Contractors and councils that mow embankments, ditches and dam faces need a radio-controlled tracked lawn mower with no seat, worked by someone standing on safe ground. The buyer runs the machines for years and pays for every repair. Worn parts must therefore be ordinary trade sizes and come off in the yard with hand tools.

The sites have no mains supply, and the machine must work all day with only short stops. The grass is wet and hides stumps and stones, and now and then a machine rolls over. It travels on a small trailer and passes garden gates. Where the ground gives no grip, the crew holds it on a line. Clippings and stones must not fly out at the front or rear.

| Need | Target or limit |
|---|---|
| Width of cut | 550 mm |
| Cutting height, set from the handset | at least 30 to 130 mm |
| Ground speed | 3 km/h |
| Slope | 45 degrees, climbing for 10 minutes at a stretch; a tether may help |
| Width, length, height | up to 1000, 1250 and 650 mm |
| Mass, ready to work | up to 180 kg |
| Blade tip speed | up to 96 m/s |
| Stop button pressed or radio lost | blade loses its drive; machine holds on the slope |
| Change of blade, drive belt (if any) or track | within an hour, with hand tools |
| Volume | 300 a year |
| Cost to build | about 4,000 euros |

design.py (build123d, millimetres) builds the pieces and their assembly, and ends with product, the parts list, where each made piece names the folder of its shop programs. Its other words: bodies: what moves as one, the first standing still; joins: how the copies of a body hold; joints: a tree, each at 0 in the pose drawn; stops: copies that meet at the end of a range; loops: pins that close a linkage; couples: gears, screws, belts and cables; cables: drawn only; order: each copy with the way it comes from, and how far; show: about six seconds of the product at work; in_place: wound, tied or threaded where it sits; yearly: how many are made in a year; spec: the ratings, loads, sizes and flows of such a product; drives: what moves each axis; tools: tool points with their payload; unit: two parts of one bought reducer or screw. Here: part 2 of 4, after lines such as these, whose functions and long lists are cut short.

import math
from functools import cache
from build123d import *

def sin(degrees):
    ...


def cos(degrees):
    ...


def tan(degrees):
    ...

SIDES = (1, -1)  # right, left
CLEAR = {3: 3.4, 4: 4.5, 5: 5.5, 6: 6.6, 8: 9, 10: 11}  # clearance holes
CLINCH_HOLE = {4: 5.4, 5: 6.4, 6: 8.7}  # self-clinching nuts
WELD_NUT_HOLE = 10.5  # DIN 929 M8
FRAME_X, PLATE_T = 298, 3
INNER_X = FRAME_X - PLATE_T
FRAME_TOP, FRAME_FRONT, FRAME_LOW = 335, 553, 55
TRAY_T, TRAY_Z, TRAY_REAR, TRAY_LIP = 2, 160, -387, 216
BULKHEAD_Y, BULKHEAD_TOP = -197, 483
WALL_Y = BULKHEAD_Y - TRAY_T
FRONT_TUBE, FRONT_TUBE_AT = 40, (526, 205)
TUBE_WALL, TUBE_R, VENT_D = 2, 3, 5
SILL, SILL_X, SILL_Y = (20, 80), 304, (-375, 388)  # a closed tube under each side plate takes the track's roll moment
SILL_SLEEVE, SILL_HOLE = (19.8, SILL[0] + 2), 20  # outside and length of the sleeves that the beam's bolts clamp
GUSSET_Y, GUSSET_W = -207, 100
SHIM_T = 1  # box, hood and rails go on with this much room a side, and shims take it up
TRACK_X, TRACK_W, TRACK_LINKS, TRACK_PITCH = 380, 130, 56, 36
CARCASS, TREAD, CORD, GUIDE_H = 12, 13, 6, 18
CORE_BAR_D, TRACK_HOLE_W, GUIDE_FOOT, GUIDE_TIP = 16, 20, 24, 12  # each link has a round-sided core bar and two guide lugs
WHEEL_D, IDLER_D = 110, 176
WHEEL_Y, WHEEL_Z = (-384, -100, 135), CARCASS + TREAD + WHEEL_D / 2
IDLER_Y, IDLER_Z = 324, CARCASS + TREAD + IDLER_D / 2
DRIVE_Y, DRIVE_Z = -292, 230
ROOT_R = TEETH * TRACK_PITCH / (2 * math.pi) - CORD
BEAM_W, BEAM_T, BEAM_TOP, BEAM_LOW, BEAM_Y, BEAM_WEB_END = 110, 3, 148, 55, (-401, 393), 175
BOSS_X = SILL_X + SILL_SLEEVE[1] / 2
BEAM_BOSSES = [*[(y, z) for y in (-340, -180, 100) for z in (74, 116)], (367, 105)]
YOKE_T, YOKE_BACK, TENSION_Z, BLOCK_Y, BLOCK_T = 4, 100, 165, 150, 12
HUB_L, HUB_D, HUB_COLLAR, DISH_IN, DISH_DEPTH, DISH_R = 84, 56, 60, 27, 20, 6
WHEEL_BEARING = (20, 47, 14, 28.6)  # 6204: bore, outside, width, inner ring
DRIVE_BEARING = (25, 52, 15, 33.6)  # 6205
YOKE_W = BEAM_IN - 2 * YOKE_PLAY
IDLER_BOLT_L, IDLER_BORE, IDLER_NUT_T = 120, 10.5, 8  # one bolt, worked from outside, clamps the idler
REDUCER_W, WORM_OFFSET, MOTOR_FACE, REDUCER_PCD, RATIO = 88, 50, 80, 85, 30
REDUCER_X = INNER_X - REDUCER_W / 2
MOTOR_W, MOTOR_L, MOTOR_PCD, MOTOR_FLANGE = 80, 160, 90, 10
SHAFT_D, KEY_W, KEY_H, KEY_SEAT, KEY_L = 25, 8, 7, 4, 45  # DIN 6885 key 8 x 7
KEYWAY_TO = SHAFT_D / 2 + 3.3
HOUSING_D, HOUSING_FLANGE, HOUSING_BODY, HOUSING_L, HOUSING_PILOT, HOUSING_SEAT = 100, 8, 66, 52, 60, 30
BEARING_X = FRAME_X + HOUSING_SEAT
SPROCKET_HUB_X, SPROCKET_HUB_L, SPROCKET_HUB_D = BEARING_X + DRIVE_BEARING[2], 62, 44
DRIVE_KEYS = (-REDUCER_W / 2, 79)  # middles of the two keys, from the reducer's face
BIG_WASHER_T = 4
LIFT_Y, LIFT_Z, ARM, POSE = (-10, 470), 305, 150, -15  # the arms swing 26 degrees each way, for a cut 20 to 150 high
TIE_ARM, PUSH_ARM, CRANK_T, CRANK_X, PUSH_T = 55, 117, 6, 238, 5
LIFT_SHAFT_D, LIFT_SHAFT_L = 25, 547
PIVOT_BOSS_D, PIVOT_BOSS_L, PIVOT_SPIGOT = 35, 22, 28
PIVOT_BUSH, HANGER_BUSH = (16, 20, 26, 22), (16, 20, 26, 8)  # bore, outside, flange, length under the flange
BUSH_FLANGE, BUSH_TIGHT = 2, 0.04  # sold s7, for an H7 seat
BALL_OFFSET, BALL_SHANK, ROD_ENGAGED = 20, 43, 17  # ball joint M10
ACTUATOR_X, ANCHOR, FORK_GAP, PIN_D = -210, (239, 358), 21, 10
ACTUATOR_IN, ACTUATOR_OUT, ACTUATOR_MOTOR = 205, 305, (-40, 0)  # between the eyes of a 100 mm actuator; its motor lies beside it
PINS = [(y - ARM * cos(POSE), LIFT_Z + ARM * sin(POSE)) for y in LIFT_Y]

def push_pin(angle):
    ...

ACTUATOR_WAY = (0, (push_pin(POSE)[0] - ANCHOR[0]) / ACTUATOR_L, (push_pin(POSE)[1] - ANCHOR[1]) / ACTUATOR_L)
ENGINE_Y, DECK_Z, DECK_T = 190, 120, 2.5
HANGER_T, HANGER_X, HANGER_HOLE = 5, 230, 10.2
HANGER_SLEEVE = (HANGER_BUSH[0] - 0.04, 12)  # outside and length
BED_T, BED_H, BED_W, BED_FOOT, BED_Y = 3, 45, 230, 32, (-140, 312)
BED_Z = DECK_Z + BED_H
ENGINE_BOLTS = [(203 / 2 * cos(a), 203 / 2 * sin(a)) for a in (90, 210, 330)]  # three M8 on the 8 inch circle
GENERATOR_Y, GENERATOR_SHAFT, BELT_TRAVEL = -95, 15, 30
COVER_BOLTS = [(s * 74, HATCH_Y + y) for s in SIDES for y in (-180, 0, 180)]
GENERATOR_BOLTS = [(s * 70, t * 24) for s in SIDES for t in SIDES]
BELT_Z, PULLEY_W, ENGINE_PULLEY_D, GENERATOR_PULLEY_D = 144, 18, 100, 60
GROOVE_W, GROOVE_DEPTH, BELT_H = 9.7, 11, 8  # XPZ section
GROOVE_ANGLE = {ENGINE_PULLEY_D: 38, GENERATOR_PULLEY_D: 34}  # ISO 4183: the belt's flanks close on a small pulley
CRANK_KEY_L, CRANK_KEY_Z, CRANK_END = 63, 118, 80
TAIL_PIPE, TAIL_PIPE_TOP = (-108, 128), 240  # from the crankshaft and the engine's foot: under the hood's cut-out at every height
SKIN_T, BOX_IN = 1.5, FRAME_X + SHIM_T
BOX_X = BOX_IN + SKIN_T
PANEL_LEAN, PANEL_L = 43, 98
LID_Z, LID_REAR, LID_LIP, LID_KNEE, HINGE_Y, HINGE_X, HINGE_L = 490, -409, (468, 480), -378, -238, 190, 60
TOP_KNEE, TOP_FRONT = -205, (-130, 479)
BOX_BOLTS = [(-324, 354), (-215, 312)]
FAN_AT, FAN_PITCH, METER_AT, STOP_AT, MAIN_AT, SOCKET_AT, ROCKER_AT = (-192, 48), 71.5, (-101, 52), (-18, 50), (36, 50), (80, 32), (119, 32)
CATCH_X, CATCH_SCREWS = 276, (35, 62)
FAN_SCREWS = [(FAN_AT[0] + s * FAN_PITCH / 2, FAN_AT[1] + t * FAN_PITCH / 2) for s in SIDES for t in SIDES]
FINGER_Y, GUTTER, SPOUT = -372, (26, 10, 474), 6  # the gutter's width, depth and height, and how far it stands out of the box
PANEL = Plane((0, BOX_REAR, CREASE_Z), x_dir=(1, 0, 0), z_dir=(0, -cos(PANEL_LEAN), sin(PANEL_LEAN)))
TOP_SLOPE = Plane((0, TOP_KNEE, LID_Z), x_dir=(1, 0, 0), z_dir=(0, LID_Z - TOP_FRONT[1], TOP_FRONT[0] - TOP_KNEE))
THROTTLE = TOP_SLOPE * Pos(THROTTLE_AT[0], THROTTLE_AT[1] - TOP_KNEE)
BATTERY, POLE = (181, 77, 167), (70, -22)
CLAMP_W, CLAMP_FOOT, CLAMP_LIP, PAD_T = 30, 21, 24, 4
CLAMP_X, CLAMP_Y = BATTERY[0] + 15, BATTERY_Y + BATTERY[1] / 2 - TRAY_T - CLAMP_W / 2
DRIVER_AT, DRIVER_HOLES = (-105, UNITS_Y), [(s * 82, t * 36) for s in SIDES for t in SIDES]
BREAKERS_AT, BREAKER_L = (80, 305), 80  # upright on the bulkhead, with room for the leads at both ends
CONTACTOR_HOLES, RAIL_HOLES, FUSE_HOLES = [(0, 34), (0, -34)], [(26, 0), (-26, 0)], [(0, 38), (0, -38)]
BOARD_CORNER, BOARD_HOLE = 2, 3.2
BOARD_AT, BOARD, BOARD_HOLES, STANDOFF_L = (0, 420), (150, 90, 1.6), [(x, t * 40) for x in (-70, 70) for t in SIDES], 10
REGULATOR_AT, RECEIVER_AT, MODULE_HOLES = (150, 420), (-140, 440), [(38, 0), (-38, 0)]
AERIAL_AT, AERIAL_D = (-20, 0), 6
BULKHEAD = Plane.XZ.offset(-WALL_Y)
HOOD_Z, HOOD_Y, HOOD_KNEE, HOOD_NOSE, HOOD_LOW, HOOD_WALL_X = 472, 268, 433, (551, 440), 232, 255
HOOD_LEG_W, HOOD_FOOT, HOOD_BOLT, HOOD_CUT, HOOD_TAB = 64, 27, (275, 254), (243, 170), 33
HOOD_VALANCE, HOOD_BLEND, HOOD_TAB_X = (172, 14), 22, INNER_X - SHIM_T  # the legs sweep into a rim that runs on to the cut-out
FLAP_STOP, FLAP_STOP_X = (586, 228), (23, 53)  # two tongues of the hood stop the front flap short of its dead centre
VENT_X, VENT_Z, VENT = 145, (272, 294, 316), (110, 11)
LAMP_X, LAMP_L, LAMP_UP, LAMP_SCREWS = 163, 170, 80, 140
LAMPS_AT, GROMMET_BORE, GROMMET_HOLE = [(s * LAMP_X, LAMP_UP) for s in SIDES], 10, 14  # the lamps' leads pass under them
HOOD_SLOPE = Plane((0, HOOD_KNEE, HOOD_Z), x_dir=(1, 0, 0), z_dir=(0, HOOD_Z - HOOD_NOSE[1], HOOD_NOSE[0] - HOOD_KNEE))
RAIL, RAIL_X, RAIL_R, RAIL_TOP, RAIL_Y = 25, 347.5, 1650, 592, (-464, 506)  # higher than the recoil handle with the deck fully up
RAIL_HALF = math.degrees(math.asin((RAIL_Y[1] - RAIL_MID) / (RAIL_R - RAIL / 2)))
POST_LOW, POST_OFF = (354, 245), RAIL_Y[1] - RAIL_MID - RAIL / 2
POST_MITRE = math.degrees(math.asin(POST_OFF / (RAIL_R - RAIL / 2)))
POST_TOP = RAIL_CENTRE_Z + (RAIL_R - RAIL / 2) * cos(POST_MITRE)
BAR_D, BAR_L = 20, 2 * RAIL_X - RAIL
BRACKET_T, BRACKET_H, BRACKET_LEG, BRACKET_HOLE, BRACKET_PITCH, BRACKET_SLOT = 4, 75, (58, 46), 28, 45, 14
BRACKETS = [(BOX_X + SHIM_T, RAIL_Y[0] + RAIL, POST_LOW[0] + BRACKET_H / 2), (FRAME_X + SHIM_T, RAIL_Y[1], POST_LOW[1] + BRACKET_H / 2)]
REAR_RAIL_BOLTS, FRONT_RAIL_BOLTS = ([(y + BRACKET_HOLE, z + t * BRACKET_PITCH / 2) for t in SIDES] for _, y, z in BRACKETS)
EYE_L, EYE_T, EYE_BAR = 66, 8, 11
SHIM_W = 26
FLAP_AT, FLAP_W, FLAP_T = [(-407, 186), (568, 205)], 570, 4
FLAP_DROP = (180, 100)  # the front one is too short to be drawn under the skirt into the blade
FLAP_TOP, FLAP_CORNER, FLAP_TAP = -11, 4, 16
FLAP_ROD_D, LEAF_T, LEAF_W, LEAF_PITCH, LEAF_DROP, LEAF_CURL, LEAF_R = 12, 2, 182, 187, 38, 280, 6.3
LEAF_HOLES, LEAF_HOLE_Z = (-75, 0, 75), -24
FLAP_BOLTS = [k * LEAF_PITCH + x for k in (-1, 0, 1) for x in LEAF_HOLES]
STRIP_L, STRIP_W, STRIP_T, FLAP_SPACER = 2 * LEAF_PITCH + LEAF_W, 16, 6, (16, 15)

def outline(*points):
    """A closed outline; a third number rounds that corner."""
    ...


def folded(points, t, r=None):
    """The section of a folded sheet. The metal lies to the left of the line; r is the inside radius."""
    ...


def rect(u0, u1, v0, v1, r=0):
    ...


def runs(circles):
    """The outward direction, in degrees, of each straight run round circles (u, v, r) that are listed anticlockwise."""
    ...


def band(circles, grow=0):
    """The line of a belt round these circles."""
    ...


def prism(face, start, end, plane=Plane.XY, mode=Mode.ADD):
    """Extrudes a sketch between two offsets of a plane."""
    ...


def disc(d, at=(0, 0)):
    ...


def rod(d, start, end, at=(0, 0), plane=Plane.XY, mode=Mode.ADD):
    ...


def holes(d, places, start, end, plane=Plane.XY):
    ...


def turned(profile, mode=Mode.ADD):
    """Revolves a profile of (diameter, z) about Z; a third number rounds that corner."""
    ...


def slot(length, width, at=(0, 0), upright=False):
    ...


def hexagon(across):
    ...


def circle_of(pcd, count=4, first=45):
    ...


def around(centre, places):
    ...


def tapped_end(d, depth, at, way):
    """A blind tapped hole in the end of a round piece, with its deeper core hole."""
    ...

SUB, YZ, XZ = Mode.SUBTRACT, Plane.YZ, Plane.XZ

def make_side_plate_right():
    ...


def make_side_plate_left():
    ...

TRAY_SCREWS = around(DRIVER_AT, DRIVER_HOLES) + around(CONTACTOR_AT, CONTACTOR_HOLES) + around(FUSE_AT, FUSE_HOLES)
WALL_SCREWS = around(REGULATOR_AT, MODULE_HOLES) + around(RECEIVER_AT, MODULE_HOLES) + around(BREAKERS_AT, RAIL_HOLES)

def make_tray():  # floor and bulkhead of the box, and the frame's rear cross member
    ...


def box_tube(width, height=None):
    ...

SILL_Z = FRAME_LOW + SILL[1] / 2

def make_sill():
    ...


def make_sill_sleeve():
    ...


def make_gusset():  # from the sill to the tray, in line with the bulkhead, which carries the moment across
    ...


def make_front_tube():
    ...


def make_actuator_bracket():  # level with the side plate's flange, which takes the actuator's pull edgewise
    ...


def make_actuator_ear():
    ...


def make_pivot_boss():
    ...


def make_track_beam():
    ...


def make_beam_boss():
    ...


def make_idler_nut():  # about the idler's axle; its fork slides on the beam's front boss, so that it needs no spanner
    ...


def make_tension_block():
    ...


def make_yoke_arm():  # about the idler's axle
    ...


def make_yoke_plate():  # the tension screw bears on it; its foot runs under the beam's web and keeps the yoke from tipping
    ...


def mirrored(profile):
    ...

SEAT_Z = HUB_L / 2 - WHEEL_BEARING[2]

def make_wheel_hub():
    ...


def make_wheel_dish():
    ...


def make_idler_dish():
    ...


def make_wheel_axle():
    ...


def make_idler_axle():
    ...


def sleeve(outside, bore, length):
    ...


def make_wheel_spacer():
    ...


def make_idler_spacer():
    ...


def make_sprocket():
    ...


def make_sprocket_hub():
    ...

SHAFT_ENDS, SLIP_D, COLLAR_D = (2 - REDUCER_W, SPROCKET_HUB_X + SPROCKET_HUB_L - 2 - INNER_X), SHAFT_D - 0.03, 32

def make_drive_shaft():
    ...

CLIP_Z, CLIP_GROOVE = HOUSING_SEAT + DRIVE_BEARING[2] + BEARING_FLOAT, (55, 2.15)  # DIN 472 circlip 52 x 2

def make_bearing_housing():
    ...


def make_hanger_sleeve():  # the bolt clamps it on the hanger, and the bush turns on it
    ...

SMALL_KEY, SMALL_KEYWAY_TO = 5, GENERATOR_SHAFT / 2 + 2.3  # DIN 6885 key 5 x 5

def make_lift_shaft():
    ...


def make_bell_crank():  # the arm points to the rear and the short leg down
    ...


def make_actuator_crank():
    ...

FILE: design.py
def hinge_notches():
    for s in SIDES:
        prism(rect(s * HINGE_X - HINGE_L / 2 - 1, s * HINGE_X + HINGE_L / 2 + 1, HINGE_Y - 4.5, HINGE_Y + 4.5), LID_Z - SKIN_T, LID_Z, mode=SUB)


def make_box_top():
    with BuildPart() as top:
        prism(folded([(TOP_FRONT[0], TOP_FRONT[1] - 14), TOP_FRONT, (TOP_KNEE, LID_Z), (HINGE_Y + 1, LID_Z)], SKIN_T), -BOX_X, BOX_X, YZ)
        hinge_notches()
        holes(22.4, [(0, 0)], -SKIN_T, 0, Plane(THROTTLE))
    return top.part


def make_gutter():  # under the lid's seam; both ends drain outside the box
    half, depth = GUTTER[0] / 2, GUTTER[1]
    with BuildPart() as gutter:
        prism(folded([(-half, depth), (-half, 0), (half, 0), (half, depth)], SKIN_T), -BOX_X - SPOUT, BOX_X + SPOUT, YZ)
    return gutter.part


def make_lid():
    with BuildPart() as lid:
        prism(folded([(HINGE_Y - 1, LID_Z), (LID_KNEE, LID_Z), (LID_REAR, LID_LIP[1]), (LID_REAR, LID_LIP[0])], SKIN_T), -BOX_X, BOX_X, YZ)
        hinge_notches()
    return lid.part


LAMP_HOLES = [(s * LAMP_X + t * LAMP_SCREWS / 2, LAMP_UP) for s in SIDES for t in SIDES]


def make_hood():
    nose, wide, bend = HOOD_NOSE[0], FRAME_TOP - 6, 2 * SKIN_T
    leg_x, under_rim = FRAME_X - HOOD_LEG_W, HOOD_Z - HOOD_VALANCE[1]
    with BuildPart() as hood:
        prism(folded([(nose, HOOD_LOW), HOOD_NOSE, (HOOD_KNEE, HOOD_Z), (HOOD_Y + bend, HOOD_Z)], SKIN_T), -FRAME_X, FRAME_X, YZ)
        with BuildSketch(HOOD_SLOPE):
            for s in SIDES:
                add(outline((s * FRAME_X, 45), (s * HOOD_WALL_X, 114), (s * HOOD_WALL_X, 130), (s * (FRAME_X + 1), 130), (s * (FRAME_X + 1), 45)))
            with Locations(*LAMP_HOLES):
                Circle(CLEAR[6] / 2)
            with Locations(*LAMPS_AT):
                Circle(GROMMET_HOLE / 2)
        extrude(amount=-6, mode=SUB)
        with BuildSketch(XZ.offset(-nose)):
            for s in SIDES:
                add(outline((s * HOOD_WALL_X, HOOD_NOSE[1] + 1), (s * HOOD_WALL_X, wide, 10), (s * (HOOD_TAB_X - bend), wide), (s * (HOOD_TAB_X - bend), HOOD_LOW), (s * BOX_X, HOOD_LOW), (s * BOX_X, HOOD_NOSE[1] + 1)))
            with Locations(*[(s * VENT_X, z) for s in SIDES for z in VENT_Z]):
                SlotOverall(*VENT)
        extrude(amount=5, mode=SUB)
        holes(2 * HOOD_CUT[1], [(0, HOOD_CUT[0])], HOOD_Z - SKIN_T, HOOD_Z)  # the engine rises through here
        for s in SIDES:
            leg = folded([(HOOD_Y + bend, HOOD_Z), (HOOD_Y, HOOD_Z), (HOOD_Y, FRAME_TOP + SKIN_T), (HOOD_Y - HOOD_FOOT, FRAME_TOP + SKIN_T)], SKIN_T)
            prism(leg, s * leg_x, s * FRAME_X, YZ)
            rim = folded([(HOOD_Y + bend, HOOD_Z), (HOOD_Y, HOOD_Z), (HOOD_Y, under_rim - HOOD_BLEND)], SKIN_T)
            prism(rim, s * HOOD_VALANCE[0], s * leg_x, YZ)
            prism(outline((s * leg_x, under_rim, HOOD_BLEND), (s * leg_x, FRAME_TOP + 20), (0, FRAME_TOP + 20), (0, under_rim)), -HOOD_Y - SKIN_T, -HOOD_Y, XZ, SUB)
            prism(folded([FLAP_STOP, (nose, FLAP_STOP[1]), (nose, HOOD_LOW)], SKIN_T), s * FLAP_STOP_X[0], s * FLAP_STOP_X[1], YZ)
            tab = [(s * HOOD_TAB_X, nose - HOOD_TAB), (s * HOOD_TAB_X, nose), (s * (HOOD_TAB_X - bend), nose)]
            prism(folded(tab[::s], SKIN_T), HOOD_LOW, wide)
        holes(CLEAR[6], [(s * HOOD_BOLT[0], HOOD_BOLT[1]) for s in SIDES], FRAME_TOP, FRAME_TOP + SKIN_T)
        holes(WELD_NUT_HOLE, FRONT_RAIL_BOLTS, -INNER_X, INNER_X, YZ)
    return hood.part


def make_rail_arch():  # about its crown; ends cut square and plugged, not mitred
    with BuildPart() as arch:
        start = Plane((0, -RAIL_R * sin(RAIL_HALF), RAIL_R * (cos(RAIL_HALF) - 1)), x_dir=(1, 0, 0), z_dir=(0, cos(RAIL_HALF), sin(RAIL_HALF)))
        revolve(start * box_tube(RAIL), Axis((0, 0, -RAIL_R), (-1, 0, 0)), 2 * RAIL_HALF)
    return arch.part


def post(length):  # about the middle of its slanted top
    with BuildPart() as tube:
        prism(box_tube(RAIL), -length, RAIL)
        split(bisect_by=Plane((0, 0, 0), z_dir=(0, -sin(POST_MITRE), cos(POST_MITRE))), keep=Keep.BOTTOM)
    return tube.part


def make_rear_post():
    return post(POST_TOP - POST_LOW[0])


def make_front_post():
    return post(POST_TOP - POST_LOW[1])


def make_cross_bar():
    with BuildPart() as bar:
        add(sleeve(BAR_D, BAR_D - 2 * TUBE_WALL, BAR_L))
        holes(VENT_D, [(0, BAR_L / 2)], 0, BAR_D / 2, XZ)  # vent, underneath
    return bar.part


def make_rail_bracket():
    with BuildPart() as bracket:
        prism(folded([(0, BRACKET_LEG[1]), (0, 0), (BRACKET_LEG[0], 0)], BRACKET_T), -BRACKET_H / 2, BRACKET_H / 2)
        for t in SIDES:  # slots take up the welded rails' length
            prism(slot(BRACKET_SLOT, CLEAR[8], (BRACKET_HOLE, t * BRACKET_PITCH / 2)), 0, BRACKET_T, YZ, SUB)
    return bracket.part


def make_rail_shim():  # dropped over a bracket's two bolts
    with BuildPart() as shim:
        with BuildSketch(YZ):
            RectangleRounded(SHIM_W, BRACKET_H, 3)
            add(slot(2 * BRACKET_PITCH + CLEAR[8], CLEAR[8], (0, -BRACKET_PITCH / 2), upright=True), mode=SUB)
        extrude(amount=SHIM_T / 2, both=True)
    return shim.part


def make_lashing_eye():
    with BuildPart() as eye:
        with BuildSketch(YZ):
            add(outline((0, 0), (0, BRACKET_H), (-EYE_L, BRACKET_H, 6), (-EYE_L, 0, 6)))
            add(rect(EYE_BAR - EYE_L, -EYE_T, EYE_BAR, BRACKET_H - EYE_BAR, 4), mode=SUB)
        extrude(amount=EYE_T / 2, both=True)
    return eye.part


# ---------------------------------------------------------------- flaps, each about its rod

def make_flap_rod():
    with BuildPart() as part:
        rod(FLAP_ROD_D, -INNER_X, INNER_X)
        for way in SIDES:
            tapped_end(6, FLAP_TAP, way * INNER_X, -way)
    return part.part


def make_flap_leaf():
    with BuildPart() as leaf:
        prism(rect(-LEAF_R - LEAF_T, -LEAF_R, -LEAF_DROP, 0), -LEAF_W / 2, LEAF_W / 2, YZ)
        revolve(rect(-LEAF_W / 2, LEAF_W / 2, -LEAF_R - LEAF_T, -LEAF_R), Axis((0, 0, 0), (-1, 0, 0)), LEAF_CURL)
        holes(CLEAR[6], [(x, LEAF_HOLE_Z) for x in LEAF_HOLES], LEAF_R, LEAF_R + LEAF_T, XZ)
    return leaf.part


def flap_sheet(drop):
    with BuildPart() as flap:
        with BuildSketch(XZ):
            add(rect(-FLAP_W / 2, FLAP_W / 2, -drop, FLAP_TOP, FLAP_CORNER))
            with Locations(*[(x, LEAF_HOLE_Z) for x in FLAP_BOLTS]):
                Circle(CLEAR[6] / 2, mode=SUB)
        extrude(amount=-FLAP_T)
    return flap.part


def make_flap():
    return flap_sheet(FLAP_DROP[0])


def make_front_flap():
    return flap_sheet(FLAP_DROP[1])


def make_flap_strip():
    with BuildPart() as strip:
        with BuildSketch(XZ):
            RectangleRounded(STRIP_L, STRIP_W, 3)
            with Locations(*[(x, 0) for x in FLAP_BOLTS]):
                Circle(6 / 2, mode=SUB)  # tapped M6
        extrude(amount=-STRIP_T)
    return strip.part


def make_flap_spacer():
    return sleeve(FLAP_SPACER[0], FLAP_ROD_D + 1, FLAP_SPACER[1])


def make_battery_clamp():  # a strap over both batteries; its lip is set against them, and they against the tray's
    x, top, front = BATTERY[0] + PAD_T, BATTERY[2] + PAD_T, CLAMP_W / 2
    with BuildPart() as clamp:
        prism(folded([(-x - CLAMP_FOOT, 0), (-x, 0), (-x, top), (x, top), (x, 0), (x + CLAMP_FOOT, 0)], TRAY_T), -front, front, XZ)
        prism(folded([(front, top), (front + TRAY_T, top), (front + TRAY_T, top - CLAMP_LIP)], TRAY_T), 30 - x, x - 30, YZ)
        for s in SIDES:
            prism(slot(CLEAR[6] + 4, CLEAR[6], (s * CLAMP_X, 0), upright=True), 0, TRAY_T, mode=SUB)
    return clamp.part


def make_control_board():
    with BuildPart() as board:
        with BuildSketch():
            RectangleRounded(BOARD[0], BOARD[1], BOARD_CORNER)
            with Locations(*BOARD_HOLES):
                Circle(BOARD_HOLE / 2, mode=SUB)
        extrude(amount=BOARD[2])
    return board.part


# ---------------------------------------------------------------- bought units

TRACK_WHEELS = [(WHEEL_Y[0], WHEEL_Z, WHEEL_D / 2), (IDLER_Y, IDLER_Z, IDLER_D / 2), (DRIVE_Y, DRIVE_Z, ROOT_R)]
TOOTH_ANGLE = 110  # the tooth that stands in the middle of the sprocket's wrap


def track_link(links):
    """The inner face of the track so many links on from that tooth: x across, y along, z outward."""
    ways, cords, legs = runs(TRACK_WHEELS), band(TRACK_WHEELS, CORD).length, []
    for k in (2, 0, 1):
        here, there = TRACK_WHEELS[k], TRACK_WHEELS[(k + 1) % 3]
        legs.append((here, ways[k - 1], math.radians((ways[k] - ways[k - 1]) % 360) * (here[2] + CORD), True))
        legs.append((here, ways[k], math.sqrt(math.dist(here[:2], there[:2]) ** 2 - (here[2] - there[2]) ** 2), False))
    gone = (math.radians((TOOTH_ANGLE - ways[1]) % 360) * (ROOT_R + CORD) + links * cords / TRACK_LINKS) % cords
    for (y, z, r), a, length, curved in legs:
        if gone <= length:
            a, run = (a + math.degrees(gone / (r + CORD)), 0) if curved else (a, gone)
            return Plane((0, y + r * cos(a) - run * sin(a), z + r * sin(a) + run * cos(a)), x_dir=(1, 0, 0), z_dir=(0, cos(a), sin(a)))
        gone -= length


def make_track():
    half, tip = TRACK_W / 2, CARCASS + TREAD
    bars = [track_link(k + 0.5) for k in range(TRACK_LINKS)]
    with BuildPart() as lug:
        extrude(Plane.XY.offset(CARCASS - 8) * outline((11, -30), (24, -30), (42, -13), (half + 6, -13), (half + 6, 20), (32, 20), (11, -2)), amount=TREAD + 9, taper=9)
        rod(8, tip - 4, tip + 1, (44, 4), mode=SUB)  # a dimple in each lug
    with BuildPart() as guide:
        prism(outline((-GUIDE_FOOT / 2, 3), (-GUIDE_TIP / 2, -GUIDE_H), (GUIDE_TIP / 2, -GUIDE_H), (GUIDE_FOOT / 2, 3)), 13, 25, YZ)
    with BuildPart() as track:
        prism(Face(band(TRACK_WHEELS, CARCASS)), -half, half, YZ)
        add([bar * lug.part for bar in bars[::2]] + [bar * lug.part.mirror(YZ) for bar in bars[1::2]])
        prism(Face(band(TRACK_WHEELS, tip)), -half, half, YZ, Mode.INTERSECT)
        prism(Face(band(TRACK_WHEELS)), -half, half, YZ, SUB)
        add([bar * part for bar in bars for part in (guide.part, guide.part.mirror(YZ))])
        with BuildSketch(YZ):  # the sprocket's holes, between the core bars
            add(Face(band(TRACK_WHEELS, CARCASS + 1)))
            add(Face(band(TRACK_WHEELS, -1)), mode=SUB)
            with Locations(*[YZ.to_local_coords(bar.offset(CORD).origin) for bar in bars]):
                Circle(CORE_BAR_D / 2, mode=SUB)
        extrude(amount=TRACK_HOLE_W / 2, both=True, mode=SUB)
    return track.part


def make_reducer():  # about its output axis
    half, worm = REDUCER_W / 2, (0, -WORM_OFFSET)
    with BuildPart() as case:
        prism(rect(-74, 52, -52, 52, 14), 8 - half, half - 8, YZ)
        for s in SIDES:
            prism(rect(-84, 60, -60, 60, 6), s * (half - 10), s * half, YZ)
        for x in (-24, -12, 0, 12, 24):
            prism(rect(-82, 59, -59, 59, 12), x - 1.5, x + 1.5, YZ)  # fins
        rod(56, 50, MOTOR_FACE - 12, worm)
        prism(rect(-40, 40, -WORM_OFFSET - 40, -WORM_OFFSET + 40, 6), MOTOR_FACE - 14, MOTOR_FACE)
        rod(70, MOTOR_FACE - 4, MOTOR_FACE, worm, mode=SUB)
        rod(78, -16.1, 16.1, plane=YZ, mode=SUB)
        rod(40.1, -half, half, plane=YZ, mode=SUB)
        rod(24.1, -44.1, 36, worm, mode=SUB)
        rod(30.1, 35.9, 70.1, worm, mode=SUB)
        rod(26.1, 70, MOTOR_FACE, worm, mode=SUB)
        holes(6, around(worm, circle_of(MOTOR_PCD)), MOTOR_FACE - 14, MOTOR_FACE)
        for s in SIDES:
            holes(8, circle_of(REDUCER_PCD), s * (half - 18), s * half, YZ)
    return case.part


def make_worm():
    with BuildPart() as worm:
        turned([(0, -44), (24, -44), (24, -30), (23, -30), (23, 36), (30, 36), (30, 70), (26, 70), (26, 75), (19, 75), (19, 42), (0, 42)])
        prism(rect(0, 12.3, -3, 3), 42, 75, mode=SUB)
    return worm.part


def make_worm_wheel():
    with BuildPart() as wheel:
        turned(mirrored([(0, REDUCER_W / 2), (40, REDUCER_W / 2), (40, 16), (76, 16)]))
        rod(SHAFT_D, -REDUCER_W / 2, REDUCER_W / 2, mode=SUB)
        prism(rect(0, KEYWAY_TO, -KEY_W / 2, KEY_W / 2), -REDUCER_W / 2, REDUCER_W / 2, mode=SUB)
    return wheel.part


def make_motor():  # on its flange
    half = MOTOR_W / 2
    with BuildPart() as motor:
        prism(rect(-half, half, -half, half, 6), 0, MOTOR_L - 32)
        holes(17, [(s * (half - 6), t * (half - 6)) for s in SIDES for t in SIDES], MOTOR_FLANGE, MOTOR_L)
        rod(70, -3, 0)
        turned([(0, MOTOR_L - 32), (74, MOTOR_L - 32), (74, MOTOR_L, 4), (0, MOTOR_L)])  # brake and Hall sensors
        prism(rect(-18, 18, half, half + 18, 2), 92, 122)  # lead outlet
        holes(CLEAR[6], circle_of(MOTOR_PCD), 0, MOTOR_FLANGE)
        turned([(0, -3), (20.1, -3), (20.1, 19.9), (45, 19.9), (45, 110.1), (15.1, 110.1), (15.1, 150.1), (0, 150.1)], SUB)
    return motor.part


def make_motor_rotor():
    with BuildPart() as rotor:
        turned([(0, -35), (18.98, -35), (18.98, -4), (20, -4), (20, 20), (44, 20), (44, 110), (15, 110), (15, 150), (0, 150)])
        prism(rect(0, 12, -2.99, 2.99), -33, -8)  # its key
    return rotor.part


def make_crankcase():  # the engine stands on z = 0, cylinder forward
    with BuildPart() as case:
        turned([(0, -3), (80, -3), (80, 0), (224, 0), (224, 16), (184, 22, 8), (176, 110), (0, 110)])
        prism(rect(-46, 46, 60, 205, 8), 36, 110)
        for y in range(104, 200, 12):
            prism(rect(-62, 62, 28, 110, 8), -y - 3, -y, XZ)  # cooling fins
        prism(rect(-56, 56, 30, 110, 10), -222, -200, XZ)
        prism(rect(-42, 42, 40, 102, 14), -238, -222, XZ)  # valve cover
        rod(30, 46, 80, (72, 130))  # carburettor
        prism(disc(24, (168, 70)), -68, 76, YZ)  # inlet and exhaust ports
        prism(disc(26, (6, 50)), 60, 160, YZ)
        rod(26, 50, 86, (150, 6))  # oil filler
        prism(rect(-122, -60, -76, -40, 6), 96, 110)  # starter's seat
        turned([(0, -3), (30.1, -3), (30.1, 29.9), (111, 29.9), (111, 90.1), (30.1, 90.1), (30.1, 105), (0, 105)], SUB)
        holes(8, ENGINE_BOLTS, 0, 16)
    return case.part


def make_crankshaft():
    end, shoulder = CRANK_END - BED_Z, BELT_Z + PULLEY_W / 2 - BED_Z
    with BuildPart() as shaft:
        turned([(0, end), (SLIP_D - 2, end), (SLIP_D, end + 1), (SLIP_D, shoulder), (30, shoulder), (30, 30), (110, 30), (110, 90), (30, 90), (30, 104), (0, 104)])
        prism(slot(CRANK_KEY_L, KEY_W, (0, CRANK_KEY_Z - BED_Z), upright=True), SHAFT_D / 2 - KEY_SEAT, SHAFT_D, YZ, SUB)
        rod(10, end, end + 34, mode=SUB)
    return shaft.part


@cache
def make_shroud():
    with BuildPart() as shroud:
        turned([(0, 110), (268, 110), (264, 170, 40), (232, 216, 14), (0, 216)])
        loft([Plane.XY.offset(z) * rect(-w, w, 40, y, 24) for z, w, y in ((110, 76, 218), (150, 74, 214), (182, 62, 190))])
    return shroud.part


def make_fan_cover():
    with BuildPart() as cover:
        turned([(0, 216), (212, 216), (200, 244, 10), (166, 256), (162, 265, 3), (136, 265, 3), (132, 260), (92, 260), (88, 265), (0, 265)])
        with PolarLocations(0, 18):
            add(Solid.make_box(22, 9, 26, Plane((88, -4.5, 224))), mode=SUB)  # air slots
        rod(16, 240, 268, (46, 84))
        prism(slot(62, 18, (46, 84)), 268, 286)  # recoil handle
    return cover.part


def make_fuel_tank():
    with BuildPart() as tank:
        prism(outline((-128, -50), (-128, -162, 50), (128, -162, 50), (128, -50)), 112, 204)
        fillet(tank.edges().group_by(Axis.Z)[-1], 14)
        rod(44, 204, 226, (-84, -112))  # filler cap
        add(make_shroud(), mode=SUB)
        rod(216, 112, 230, mode=SUB)
    return tank.part


def make_air_filter():
    with BuildPart() as box:
        prism(rect(76, 168, 112, 208, 26), 80, 174)
        fillet(box.edges().group_by(Axis.Z)[-1], 16)
        add(make_shroud(), mode=SUB)
        add(make_crankcase(), mode=SUB)
    return box.part


def make_muffler():
    with BuildPart() as muffler:
        prism(rect(100, 212, 28, 108, 22), -166, -68, YZ)
        for x in range(-156, -70, 16):
            prism(rect(97, 215, 25, 109, 24), x, x + 3, YZ)  # wire guard
        rod(22, 100, TAIL_PIPE_TOP, TAIL_PIPE)  # upright tail pipe
        rod(32, 112, TAIL_PIPE_TOP - 24, TAIL_PIPE)  # its heat sleeve
        rod(19, 60, TAIL_PIPE_TOP, TAIL_PIPE, mode=SUB)
        rod(3, 28, 60, TAIL_PIPE, mode=SUB)  # rain drains here
    return muffler.part


def make_starter():
    with BuildPart() as starter:
        rod(52, 20, 96, (-112, -62))
        rod(10, 84, 98, (-112, 56), XZ)  # terminal of its solenoid
    return starter.part


def make_oil_cap():
    with BuildPart() as cap:
        rod(32, 86, 100, (150, 6))
        prism(slot(30, 8, (150, 6)), 100, 116)
    return cap.part


def make_generator():  # on its slotted feet
    with BuildPart() as case:
        prism(rect(-84, 84, -50, 50, 10), 0, 6)
        turned([(0, 0), (110, 0), (110, 96, 8), (60, 106, 4), (0, 106)])
        with PolarLocations(0, 16):
            add(Solid.make_box(8, 8, 56, Plane((51, -4, 22))), mode=SUB)  # cooling slots
        rod(20, 40, 66, (0, 86), YZ)  # lead outlet
        for at in GENERATOR_BOLTS:
            prism(slot(BELT_TRAVEL + CLEAR[6], CLEAR[6], at, upright=True), 0, 6, mode=SUB)
        turned([(0, 0), (20.1, 0), (20.1, 19.9), (71, 19.9), (71, 80.1), (0, 80.1)], SUB)
    return case.part

def make_generator_rotor():
    top = BELT_Z + PULLEY_W / 2 - BED_Z
    with BuildPart() as rotor:
        turned([(0, top - PULLEY_W - 15), (10, top - PULLEY_W - 15), (10, top - PULLEY_W + 1), (GENERATOR_SHAFT - 0.03, top - PULLEY_W + 1), (GENERATOR_SHAFT - 0.03, top), (20, top), (20, 20), (70, 20), (70, 80), (0, 80)])
        prism(rect(0, GENERATOR_SHAFT / 2 + 2, 0.01 - SMALL_KEY / 2, SMALL_KEY / 2 - 0.01), top - PULLEY_W + 2, top - 2)  # its key
    return rotor.part


def make_belt():
    circles = [(0, ENGINE_Y, ENGINE_PULLEY_D / 2), (0, GENERATOR_Y, GENERATOR_PULLEY_D / 2)]
    foot, r = GROOVE_W / 2 - BELT_H * tan(GROOVE_ANGLE[ENGINE_PULLEY_D] / 2), ENGINE_PULLEY_D / 2
    way = runs(circles)[-1]
    start = Plane((r * cos(way), ENGINE_Y + r * sin(way), 0), x_dir=(cos(way), sin(way), 0), z_dir=(-sin(way), cos(way), 0))
    with BuildPart() as belt:
        sweep(start * outline((0, GROOVE_W / 2), (-BELT_H, foot), (-BELT_H, -foot), (0, -GROOVE_W / 2)), band(circles), is_frenet=False)
    return belt.part


PISTON = 153  # from the rod's eye to the far face of its nut


def make_actuator():  # from its rear eye along +z
    with BuildPart() as case:
        prism(Face(band([(0, 0, 10), (0, 19, 10)])), -10, 10, YZ)
        prism(Face(band([(0, 0, 20), (*ACTUATOR_MOTOR, 20)])), 22, 50)  # spur gears
        rod(32, 50, 180)
        rod(38, 50, 128, ACTUATOR_MOTOR)  # motor
        rod(26.1, ACTUATOR_IN - PISTON, ACTUATOR_OUT - PISTON + 12, mode=SUB)
        rod(20.1, 100, 180, mode=SUB)
        rod(PIN_D + 0.1, -10, 10, plane=YZ, mode=SUB)
    return case.part


def make_actuator_rod():  # about its eye
    with BuildPart() as part:
        turned([(0, -PISTON), (26, -PISTON), (26, 12 - PISTON), (20, 12 - PISTON), (20, 10), (18, 11), (0, 11)])
        rod(PIN_D + 0.1, -10, 10, plane=YZ, mode=SUB)
    return part.part


def make_ball_stud():  # from its shoulder; the ball lies toward +z
    with BuildPart() as stud:
        rod(10, -19, BALL_OFFSET)
        prism(hexagon(14), 0, 6)
        with Locations((0, 0, BALL_OFFSET)):
            Sphere(8)
    return stud.part


def make_ball_socket():  # about the ball; the shank points to +x
    with BuildPart() as socket:
        turned([(0, -6), (20, -6), (25, -3), (25, 10, 4), (0, 10)])
        prism(hexagon(15), 6, BALL_SHANK, YZ)
        Sphere(8.05, mode=SUB)
        rod(12, -6, 0, mode=SUB)
        rod(10, BALL_SHANK - 22, BALL_SHANK, plane=YZ, mode=SUB)
    return socket.part


def make_battery():
    x, y, z = BATTERY
    with BuildPart() as battery:
        prism(rect(-x / 2, x / 2, -y / 2, y / 2, 4), 0, z)
        fillet(battery.edges().filter_by(Plane.XY), 2.5)
        for s in SIDES:
            rod(14, z, z + 8, (s * POLE[0], POLE[1]))  # terminals
    return battery.part


def module(x, y, z, foot, places, t=3):
    """A cased unit on a screwed foot."""
    prism(rect(-foot[0] / 2, foot[0] / 2, -foot[1] / 2, foot[1] / 2, 3), 0, t)
    prism(rect(-x / 2, x / 2, -y / 2, y / 2, 3), t, z)
    holes(CLEAR[4], places, 0, t)


def make_motor_driver():
    with BuildPart() as driver:
        module(120, 70, 38, (176, 90), DRIVER_HOLES)
        for s in SIDES:
            prism(rect(s * 60, s * 76, -28, 28), 3, 26)  # supply and phase terminals
        for x in (-38, 0, 38):
            prism(rect(x - 16, x + 16, -44, -35), 3, 18)  # Hall, brake and signal plugs
    return driver.part


def make_contactor():
    with BuildPart() as contactor:
        module(44, 50, 52, (44, 80), CONTACTOR_HOLES)
        for s in SIDES:
            rod(10, 52, 64, (s * 12, 8))
            prism(rect(s * 12 - 3, s * 12 + 3, -19, -17), 52, 60)  # coil tabs
    return contactor.part


def make_breakers():  # two breakers on a length of 35 mm rail; the leads enter their end faces
    half = BREAKER_L / 2
    with BuildPart() as breakers:
        prism(rect(-34, 34, -17.5, 17.5), 0, 3)
        for s in SIDES:
            prism(outline((-half, 3), (half, 3), (half, 50), (22, 50), (22, 70), (-22, 70), (-22, 50), (-half, 50)), s * 0.2, s * 18, YZ)
            prism(rect(s * 3, s * 15, -2, 8), 70, 80)
        holes(CLEAR[4], RAIL_HOLES, 0, 3)
    return breakers.part


def make_fuse():
    with BuildPart() as fuse:
        module(28, 62, 22, (28, 88), FUSE_HOLES)
        for t in SIDES:
            rod(12, 22, 34, (0, t * 20))
    return fuse.part


def make_regulator():
    with BuildPart() as regulator:
        module(62, 70, 16, (88, 70), MODULE_HOLES)
        for x in range(-28, 29, 8):
            prism(rect(x - 1, x + 1, -33, 33), 16, 32)  # fins
    return regulator.part


def make_receiver():
    with BuildPart() as receiver:
        module(60, 36, 20, (88, 36), MODULE_HOLES)
        rod(AERIAL_D, -90, 0, AERIAL_AT)  # the aerial stands out of the steel box
    return receiver.part


def make_fan():  # behind the panel
    with BuildPart() as fan:
        prism(rect(-40, 40, -40, 40, 4), -25, 0)
        rod(74, -25, 0, mode=SUB)
        rod(30, -25, -2)
        with PolarLocations(0, 7):
            add(Solid.make_box(24, 12, 1.5, Plane((12, -6, -14), z_dir=(0, 0.5, 1), x_dir=(1, 0, 0))))
        with PolarLocations(0, 4, 45):
            add(Solid.make_box(26, 4, 3, Plane((13, -2, -25))))
        holes(4, around((-FAN_AT[0], -FAN_AT[1]), FAN_SCREWS), -12, 0)
    return fan.part


def make_fan_guard():
    corners = around((-FAN_AT[0], -FAN_AT[1]), FAN_SCREWS)
    with BuildPart() as guard:
        for d in (76, 64, 52, 40, 28):
            turned([(d - 3.2, 1), (d, 1), (d, 2.6), (d - 3.2, 2.6)])
        rod(18, 1, 2.6)
        for s in SIDES:
            prism(Face(band([(s * FAN_PITCH / 2, FAN_PITCH / 2, 1), (-s * FAN_PITCH / 2, -FAN_PITCH / 2, 1)])), 0, 1.5)
        for at in corners:
            rod(8, 0, 1.5, at)
        holes(CLEAR[4], corners, 0, 1.5)
    return guard.part


def panel_fitting(d, depth, head):
    """A fitting whose threaded barrel goes through the panel."""
    with BuildPart() as fitting:
        turned([(0, -depth), (d, -depth), (d, 0), *head])
    return fitting.part


def make_meter():
    return panel_fitting(52, 30, [(60, 0), (60, 4, 1), (54, 7), (48, 7), (47, 4), (0, 4)])


def make_stop_button():
    return panel_fitting(22, 42, [(30, 0), (30, 10), (22, 10), (22, 16), (40, 16), (40, 26, 5), (0, 29)])


def make_main_switch():
    with BuildPart() as switch:
        add(panel_fitting(22, 42, [(48, 0), (48, 8, 2), (40, 12), (0, 12)]))
        prism(slot(42, 12, upright=True), 12, 24)
    return switch.part


def make_charge_socket():
    return panel_fitting(22, 28, [(34, 0), (34, 4), (31, 4), (31, 18, 4), (0, 18)])


def make_push_button():
    return panel_fitting(12, 22, [(16, 0), (16, 1), (13, 2.5), (9, 2.5), (9, 4), (0, 4)])


def make_throttle():
    with BuildPart() as throttle:
        add(panel_fitting(22, 40, [(68, 0), (66, 4, 2), (30, 8, 6), (20, 16, 4), (20, 38), (0, 38)]))
        prism(outline((-40, 34, 8), (0, 30), (40, 34, 8), (42, 58, 12), (14, 56, 8), (0, 47, 6), (-14, 56, 8), (-42, 58, 12)), -8, 8, XZ)
    return throttle.part


def make_ring_nut(d, outside, height):
    with BuildPart() as nut:
        prism(hexagon(outside) if d < 40 else disc(outside), 0, height)
        rod(d, 0, height, mode=SUB)
    return nut.part


def make_rocker():
    with BuildPart() as rocker:
        prism(rect(-9.5, 9.5, -6.35, 6.35), -11, 0)
        prism(rect(-3.9, 3.9, -2.4, 2.4), -17.1, -11)
        prism(rect(-10.5, 10.5, -7.5, 7.5), 0, 2)
        prism(outline((-8.3, 2), (8.3, 2), (8.3, 5), (0, 3), (-8.3, 3)), -5, 5, XZ)
    return rocker.part


def make_lid_catch():  # behind the panel, its magnet under the lid
    def behind(up, depth):
        return tuple(PANEL.from_local_coords((0, up, -SKIN_T - depth)))[1:]

    rise = (LID_Z - LID_LIP[1]) / (LID_KNEE - LID_REAR)
    under = lambda y: (y, LID_LIP[1] + (y - LID_REAR) * rise - SKIN_T * math.hypot(1, rise))
    with BuildPart() as catch:
        prism(outline(behind(CATCH_SCREWS[0] - 8, 0), behind(CATCH_SCREWS[0] - 8, 10), (-388, 462), under(-388), under(-400), (-400, 470), behind(PANEL_L - 4, 0)), -8, 8, YZ)
        holes(4, [(0, up) for up in CATCH_SCREWS], -SKIN_T - 9, -SKIN_T, PANEL)
    return catch.part


def make_saddle():  # under the sheet
    with BuildPart() as saddle:
        prism(rect(-8, 8, -6, 6, 2), 0, 14)
        rod(4, 0, 9, mode=SUB)
        prism(rect(-3, 3, 10, 12), -8, 8, YZ, SUB)
    return saddle.part


def hinge_half(way, knuckles):  # about its pin
    with BuildPart() as half:
        prism(rect(-HINGE_L / 2, HINGE_L / 2, way * 4, way * 22), -2 * SKIN_T, -SKIN_T)
        for x0, x1 in knuckles:
            rod(7, x0, x1, plane=YZ)
            prism(rect(x0, x1, 0, way * 5), -2 * SKIN_T, -SKIN_T)
    return half.part


def make_hinge_leaf():
    with BuildPart() as leaf:
        add(hinge_half(1, [(-HINGE_L / 2, -10.1), (10.1, HINGE_L / 2)]))
        rod(3, -11, 11, plane=YZ)
    return leaf.part


def make_hinge_flap():
    with BuildPart() as flap:
        add(hinge_half(-1, [(-10, 10)]))
        rod(3.1, -10, 10, plane=YZ, mode=SUB)
    return flap.part


def make_lamp():  # on its two feet
    with BuildPart() as lamp:
        prism(outline((-15, 14, 8), (16, 12, 2), (16, 46, 2), (-15, 44, 8)), -LAMP_L / 2, LAMP_L / 2, YZ)
        prism(rect(8 - LAMP_L / 2, LAMP_L / 2 - 8, 17, 41, 3), -16, -14, XZ, SUB)  # lens
        for s in SIDES:
            prism(outline((-16, 11, 8), (17, 10, 3), (17, 48, 3), (-16, 46, 8)), s * (LAMP_L / 2 - 8), s * LAMP_L / 2, YZ)
            rod(18, 0, 19, (s * LAMP_SCREWS / 2, 0))
        holes(6, [(s * LAMP_SCREWS / 2, 0) for s in SIDES], 0, 14)
    return lamp.part


def make_grommet():
    under = -SKIN_T
    with BuildPart() as grommet:
        turned([(GROMMET_BORE, under - 2), (GROMMET_HOLE + 1, under - 2), (GROMMET_HOLE + 3, under), (GROMMET_HOLE, under), (GROMMET_HOLE, 0), (GROMMET_HOLE + 5, 0), (GROMMET_HOLE + 5, 2), (GROMMET_BORE, 2)])
    return grommet.part


def make_tube_plug(width, height):
    u, v = width / 2 - TUBE_WALL, height / 2 - TUBE_WALL
    with BuildPart() as plug:
        prism(rect(-width / 2, width / 2, -height / 2, height / 2, 3), 0, 2)
        prism(rect(-u, u, -v, v, 1), -10, 0)
        prism(rect(2 - u, u - 2, 2 - v, v - 2, 1), -10, 0, mode=SUB)
    return plug.part


def make_box_seal():  # between the bulkhead and the box's top, as squeezed
    under = lambda y: (y, TOP_SLOPE.origin.Z - (SKIN_T + (y - TOP_KNEE) * TOP_SLOPE.z_dir.Y) / TOP_SLOPE.z_dir.Z)
    rear, front = WALL_Y - 4, BULKHEAD_Y + 4
    with BuildPart() as seal:
        prism(outline((rear, BULKHEAD_TOP), (front, BULKHEAD_TOP), under(front), under(rear)), -FRAME_X, FRAME_X, YZ)
    return seal.part


def make_gland(d, cable, across, height):
    with BuildPart() as gland:
        turned([(0, -8), (d, -8), (d, 6), (across, 6), (across, height, 2.5), (0, height)])
        prism(hexagon(across), 0, 4)
        prism(hexagon(across), 7, height - 7)
        rod(cable, -8, height, mode=SUB)
    return gland.part


def make_battery_pad():  # as squeezed
    x, top = BATTERY[0], BATTERY[2]
    with BuildPart() as pad:
        prism(outline((-x - PAD_T, top - 60), (-x, top - 60), (-x, top), (x, top), (x, top - 60), (x + PAD_T, top - 60), (x + PAD_T, top + PAD_T, TRAY_T), (-x - PAD_T, top + PAD_T, TRAY_T)), -CLAMP_W / 2, CLAMP_W / 2, XZ)
    return pad.part


# ---------------------------------------------------------------- standard parts

FLATS = {5: 8, 6: 10, 8: 13, 10: 16, 12: 18}


def hex_head(d, height):
    across, corner = FLATS[d], FLATS[d] * 2 / math.sqrt(3)
    prism(hexagon(across), 0, height)
    turned([(0, 0), (across, 0), (corner, 0.4 * (corner - across)), (corner, height - 0.4 * (corner - across)), (across, height), (0, height)], Mode.INTERSECT)


def shank(d, length, top=0):
    turned([(0, top - length), (d - 1.2, top - length), (d, top - length + 0.6), (d, top), (0, top)])


def make_bolt(d, length):  # ISO 4017
    with BuildPart() as bolt:
        hex_head(d, {5: 3.5, 6: 4, 8: 5.3, 10: 6.4, 12: 7.5}[d])
        shank(d, length)
    return bolt.part


def make_nut(d, height, insert=0):  # ISO 4032, ISO 4035; with an insert ISO 7040
    with BuildPart() as nut:
        hex_head(d, height)
        if insert:
            turned([(0, height), (0.94 * FLATS[d], height), (0.8 * FLATS[d], height + insert), (0, height + insert)])
        rod(d, 0, height + insert, mode=SUB)
    return nut.part


def make_cap_screw(d, length):  # ISO 4762
    head, key = {6: (10, 5), 8: (13, 6)}[d]
    with BuildPart() as screw:
        turned([(0, 0), (head, 0), (head, 0.9 * d), (0.9 * head, d), (0, d)])
        shank(d, length)
        prism(hexagon(key), 0.45 * d, d, mode=SUB)
    return screw.part


def make_pan_screw(d, length):  # ISO 7045
    head, height = {3: (5.6, 2.4), 4: (8, 3.1)}[d]
    with BuildPart() as screw:
        turned([(0, 0), (head, 0), (head, height, 0.55 * height), (0, height)])
        shank(d, length)
        for plane in (XZ, YZ):
            prism(outline((-d / 2, height), (0, 0.3 * height), (d / 2, height)), -0.4, 0.4, plane, SUB)
    return screw.part


def make_pivot_screw():  # ISO 7379, from its shoulder
    d, length, thread = PIVOT_BUSH[0], 25, 12
    head, height, key, tail = 24, 11, 8, 18
    with BuildPart() as screw:
        turned([(0, 0), (d - 0.04, 0), (d - 0.04, length), (head, length), (head, length + height - 1), (head - 2, length + height), (0, length + height)])
        shank(thread, tail)
        prism(hexagon(key), length + height / 2, length + height, mode=SUB)
    return screw.part


def make_bush(bore, outside, flange, length):  # from under its flange
    with BuildPart() as bush:
        turned([(bore, -BUSH_FLANGE), (flange, -BUSH_FLANGE), (flange, 0), (outside + BUSH_TIGHT, 0), (outside + BUSH_TIGHT, length - 0.5), (outside - 1, length), (bore, length)])
    return bush.part


def make_inner_ring(bore, outside, width, ring):
    return sleeve(ring, bore, width)


def make_outer_ring(bore, outside, width, ring):
    with BuildPart() as part:
        turned([(ring + 0.6, 0), (outside - 0.6, 0), (outside, 0.3), (outside, width - 0.3), (outside - 0.6, width), (ring + 0.6, width)])
    return part.part


def make_key(length):  # DIN 6885 A, standing on the keyway's floor along z
    with BuildPart() as key:
        prism(slot(length - 0.1, KEY_W, upright=True), SHAFT_D / 2 - KEY_SEAT, SHAFT_D / 2 - KEY_SEAT + KEY_H, YZ)
    return key.part


def make_circlip():
    with BuildPart() as clip:
        add(sleeve(CLIP_GROOVE[0], 47, 2))
        prism(rect(0, 30, -4, 4), 0, 2, mode=SUB)
    return clip.part


def make_clinch_nut(d):
    outside, height = {4: (7.9, 2), 5: (8.7, 2), 6: (11, 4)}[d]
    with BuildPart() as nut:
        turned([(d, -0.9), (CLINCH_HOLE[d], -0.9), (CLINCH_HOLE[d], 0), (outside, 0), (outside, height), (d, height)])
    return nut.part


def make_weld_nut():  # DIN 929 M8
    with BuildPart() as nut:
        prism(hexagon(14), 0, 6.5)
        rod(WELD_NUT_HOLE - 0.1, -0.9, 0)
        rod(8, -0.9, 6.5, mode=SUB)
    return nut.part


PIN_GRIP = FORK_GAP + 2 * PUSH_T + 1.3  # room for the welded fork and its coat


def make_clevis_pin():  # grooved for an E clip
    with BuildPart() as pin:
        turned([(0, 3), (14, 3), (14, 0), (PIN_D, 0), (PIN_D, -PIN_GRIP), (8, -PIN_GRIP), (8, -PIN_GRIP - 1.05), (PIN_D, -PIN_GRIP - 1.05), (PIN_D, -37), (PIN_D - 2, -38), (0, -38)])
    return pin.part


def make_e_clip():
    with BuildPart() as clip:
        add(sleeve(16, 8, 1))
        prism(rect(0, 8, -3.3, 3.3), 0, 1, mode=SUB)
    return clip.part


# ---------------------------------------------------------------- places

UP, DOWN, AHEAD, BACK = (0, 0, 1), (0, 0, -1), (0, 1, 0), (0, -1, 0)
TURN, FLIP = Rot(0, 0, 180), Rot(180, 0, 0)
KEY_WAY = (0, cos(TOOTH_ANGLE), sin(TOOTH_ANGLE))
ROAD_WHEELS = [(s * TRACK_X, y, WHEEL_Z) for s in SIDES for y in WHEEL_Y]
IDLERS = [(s * TRACK_X, IDLER_Y, IDLER_Z) for s in SIDES]
WHEELS = ROAD_WHEELS + IDLERS
ENGINE, GENERATOR = Pos(0, ENGINE_Y, BED_Z), Pos(0, GENERATOR_Y, BED_Z)
MOTORS = [Pos(s * REDUCER_X, DRIVE_Y - WORM_OFFSET, DRIVE_Z + MOTOR_FACE) for s in SIDES]
FLAPS = [Pos(0, *FLAP_AT[0]), Pos(0, *FLAP_AT[1]) * TURN]
ACTUATOR_BODY = Location(Plane((ACTUATOR_X, *ANCHOR), x_dir=(1, 0, 0), z_dir=ACTUATOR_WAY))
BREAKERS = BULKHEAD * Pos(*BREAKERS_AT)
ACTUATOR_PINS = [ANCHOR, push_pin(POSE)]
BOARD_FACE = BULKHEAD * Pos(*BOARD_AT, STANDOFF_L - TRAY_T)
BATTERY_TOP, PULLEY_Z = TRAY_Z + BATTERY[2], BELT_Z - PULLEY_W / 2
TENSION_L, FOOT_T, WASHER_T = 110, 3, 2
SLEEVE_X, HANGER_FACE = BOSS_X - SILL_SLEEVE[1], HANGER_X + HANGER_T
SHIMS_AT = [(y + BRACKET_HOLE, z) for _, y, z in BRACKETS]


def put(at, way=UP, x=None):
    return Location(Plane(at, x_dir=x or (AHEAD if abs(way[0]) > 0.9 else (1, 0, 0)), z_dir=way))


def side(s, x, yz, way=1, turn=None):
    """On the right (1) or left (-1), x from the middle, with the piece's z pointing outward (1) or inward (-1)."""
    return put((s * x, *yz), (s * way, 0, 0), turn)


def ends(wheels, offset):
    return [put((x + e * offset, y, z), (e, 0, 0)) for x, y, z in wheels for e in SIDES]


def drives(x, way=1):
    return [side(s, x, (DRIVE_Y, DRIVE_Z), way, KEY_WAY) for s in SIDES]


def both(x, places, way=1):
    return [side(s, x, at, way) for at in places for s in SIDES]


def on(plane, places, height=0):
    return [plane * Pos(*at, height) for at in places]


def behind(plane, places):
    return [place * FLIP for place in on(plane, places, -SKIN_T)]


def outside_wall(places):
    return [place * FLIP for place in on(BULKHEAD, places, -TRAY_T)]


def copies(places, piece):
    return [place * piece for place in places]


if __name__ == "__main__":
    ring_22, big_washer = make_ring_nut(22, 27, 6), sleeve(34, 10.5, BIG_WASHER_T)
    assembly = Compound(children=[
        Pos() * make_side_plate_right(),  # Side plate right-1
        Pos() * make_side_plate_left(),  # Side plate left-1
        Pos() * make_tray(),  # Tray-1
        Pos(0, *FRONT_TUBE_AT) * make_front_tube(),  # Front tube-1
        *copies([Pos(s * SILL_X, 0, SILL_Z) for s in SIDES], make_sill()),  # Sill
        *copies(both(SLEEVE_X, BEAM_BOSSES), make_sill_sleeve()),  # Sill sleeve
        *copies([put((s * SILL_X, y, SILL_Z), way) for y, way in zip(SILL_Y, (BACK, AHEAD)) for s in SIDES], make_tube_plug(*SILL)),  # Sill plug
        *copies([Pos(0, GUSSET_Y, 0) * turn for turn in (Pos(), TURN)], make_gusset()),  # Gusset
        Pos(0, 0, FRAME_TOP) * make_actuator_bracket(),  # Actuator bracket-1
        *copies([Pos(ACTUATOR_X + s * (FORK_GAP + PUSH_T) / 2, *ANCHOR) for s in SIDES], make_actuator_ear()),  # Actuator ear
        *copies(both(FRAME_X, [(y, LIFT_Z) for y in LIFT_Y], -1), make_pivot_boss()),  # Pivot boss
        *copies(both(FRAME_X - PIVOT_BOSS_L, [(y, LIFT_Z) for y in LIFT_Y]), make_bush(*PIVOT_BUSH)),  # Pivot bush
        *copies([*[put((s * HOOD_BOLT[0], HOOD_BOLT[1], FRAME_TOP - PLATE_T), DOWN) for s in SIDES], *[put((s * CLAMP_X, CLAMP_Y, TRAY_Z - TRAY_T), DOWN) for s in SIDES],
                 *[GENERATOR * Pos(*at, -BED_T) * FLIP for at in GENERATOR_BOLTS], *on(Plane.XY, COVER_BOLTS, DECK_Z)], make_clinch_nut(6)),  # Clinch nut
        *copies(both(INNER_X, BOX_BOLTS, -1), make_clinch_nut(5)),  # Box nut
        *copies([put((*at, TRAY_Z - TRAY_T), DOWN) for at in TRAY_SCREWS] + outside_wall(WALL_SCREWS), make_clinch_nut(4)),  # Unit nut
        *copies(both(INNER_X, REAR_RAIL_BOLTS, -1) + both(HOOD_TAB_X - SKIN_T, FRONT_RAIL_BOLTS, -1), make_weld_nut()),  # Rail nut

        *copies([Pos(s * TRACK_X, 0, 0) for s in SIDES], make_track_beam()),  # Track beam
        *copies(both(BOSS_X, BEAM_BOSSES), make_beam_boss()),  # Beam boss
        *copies(both(SLEEVE_X, BEAM_BOSSES, -1), make_bolt(10, 30)),  # Beam bolt
        *copies([Pos(s * TRACK_X, BLOCK_Y, TENSION_Z) for s in SIDES], make_tension_block()),  # Tension block
        *copies([put((s * TRACK_X, IDLER_Y - YOKE_BACK - TENSION_L, TENSION_Z), BACK) for s in SIDES], make_bolt(12, TENSION_L)),  # Tension screw
        *copies([put((s * TRACK_X, BLOCK_Y - BLOCK_T / 2, TENSION_Z), BACK) for s in SIDES], make_nut(12, 10.8)),  # Tension nut
        *copies([Pos(x, y - YOKE_BACK, z) for x, y, z in IDLERS], make_yoke_plate()),  # Yoke plate
        *copies([Pos(x + e * (YOKE_W - YOKE_T) / 2, y, z) for x, y, z in IDLERS for e in SIDES], make_yoke_arm()),  # Yoke arm
        *copies([put(at, (1, 0, 0)) for at in WHEELS], make_wheel_hub()),  # Wheel hub
        *copies(ends(ROAD_WHEELS, DISH_IN), make_wheel_dish()),  # Wheel dish
        *copies(ends(IDLERS, DISH_IN), make_idler_dish()),  # Idler dish
        *copies(ends(WHEELS, SEAT_Z), make_inner_ring(*WHEEL_BEARING)),  # Wheel bearing inner
        *copies(ends(WHEELS, SEAT_Z), make_outer_ring(*WHEEL_BEARING)),  # Wheel bearing outer
        *copies([put(at, (1, 0, 0)) for at in ROAD_WHEELS], make_wheel_axle()),  # Wheel axle
        *copies([put(at, (1, 0, 0)) for at in IDLERS], make_idler_axle()),  # Idler axle
        *copies(ends(ROAD_WHEELS, HUB_L / 2), make_wheel_spacer()),  # Wheel spacer
        *copies(ends(IDLERS, HUB_L / 2), make_idler_spacer()),  # Idler spacer
        *copies(ends(ROAD_WHEELS, BEAM_W / 2), make_bolt(10, 20)),  # Axle bolt
        *copies(both(TRACK_X + BEAM_W / 2 + WASHER_T, [(IDLER_Y, IDLER_Z)]), make_bolt(10, IDLER_BOLT_L)),  # Idler bolt
        *copies([Pos(s * (TRACK_X - (BEAM_W + IDLER_NUT_T) / 2), IDLER_Y, IDLER_Z) for s in SIDES], make_idler_nut()),  # Idler nut
        *copies([*both(TRACK_X + BEAM_W / 2, [(IDLER_Y, IDLER_Z)]), *both(HANGER_FACE + HANGER_SLEEVE[1], PINS), put((0, GENERATOR_Y, PULLEY_Z), DOWN)], sleeve(20, 10.5, WASHER_T)),  # Washer M10
        *copies([Pos(s * TRACK_X, 0, 0) for s in SIDES], make_track()),  # Track

        *copies([Pos(s * REDUCER_X, DRIVE_Y, DRIVE_Z) for s in SIDES], make_reducer()),  # Reducer
        *copies([motor * Pos(0, 0, -MOTOR_FACE) for motor in MOTORS], make_worm()),  # Worm
        *copies(drives(REDUCER_X), make_worm_wheel()),  # Worm wheel
        *copies(MOTORS, make_motor()),  # Track motor
        *copies(MOTORS, make_motor_rotor()),  # Motor rotor
        *copies([motor * Pos(*at, MOTOR_FLANGE) for motor in MOTORS for at in circle_of(MOTOR_PCD)], make_cap_screw(6, 20)),  # Motor screw
        *copies(drives(INNER_X), make_drive_shaft()),  # Drive shaft
        *copies([place for z in DRIVE_KEYS for place in drives(INNER_X + z)], make_key(KEY_L)),  # Drive key
        *copies([side(s, FRAME_X, (DRIVE_Y, DRIVE_Z)) for s in SIDES], make_bearing_housing()),  # Bearing housing
        *copies(drives(BEARING_X), make_inner_ring(*DRIVE_BEARING)),  # Drive bearing inner
        *copies(drives(BEARING_X), make_outer_ring(*DRIVE_BEARING)),  # Drive bearing outer
        *copies(drives(FRAME_X + CLIP_Z), make_circlip()),  # Circlip
        *copies(both(FRAME_X + HOUSING_FLANGE, around((DRIVE_Y, DRIVE_Z), circle_of(REDUCER_PCD))), make_cap_screw(8, 25)),  # Housing screw
        *copies(drives(SPROCKET_HUB_X), make_sprocket_hub()),  # Sprocket hub
        *copies(drives(TRACK_X), make_sprocket()),  # Sprocket
        *copies([*drives(INNER_X - REDUCER_W, -1), *drives(SPROCKET_HUB_X + SPROCKET_HUB_L)], big_washer),  # End washer
        *copies([*drives(INNER_X - REDUCER_W - BIG_WASHER_T, -1), *drives(SPROCKET_HUB_X + SPROCKET_HUB_L + BIG_WASHER_T)], make_bolt(10, 25)),  # End bolt

        *copies([put((0, y, LIFT_Z), (1, 0, 0)) for y in LIFT_Y], make_lift_shaft()),  # Lift shaft
        *copies([Pos(s * (CRANK_X + CRANK_T / 2), y, LIFT_Z) * Rot(-POSE, 0, 0) for y in LIFT_Y for s in SIDES], make_bell_crank()),  # Bell crank
        *copies([Pos(ACTUATOR_X + s * (FORK_GAP + PUSH_T) / 2, LIFT_Y[0], LIFT_Z) * Rot(-POSE, 0, 0) for s in SIDES], make_actuator_crank()),  # Actuator crank
        *copies(both(LIFT_SHAFT_L / 2, [(y, LIFT_Z) for y in LIFT_Y]), make_pivot_screw()),  # Pivot screw
        *copies(both(CRANK_X, PINS), make_bush(*HANGER_BUSH)),  # Hanger bush
        *copies(both(HANGER_FACE, PINS), make_hanger_sleeve()),  # Hanger sleeve
        *copies(both(HANGER_FACE + HANGER_SLEEVE[1] + WASHER_T, PINS), make_bolt(10, 35)),  # Hanger screw
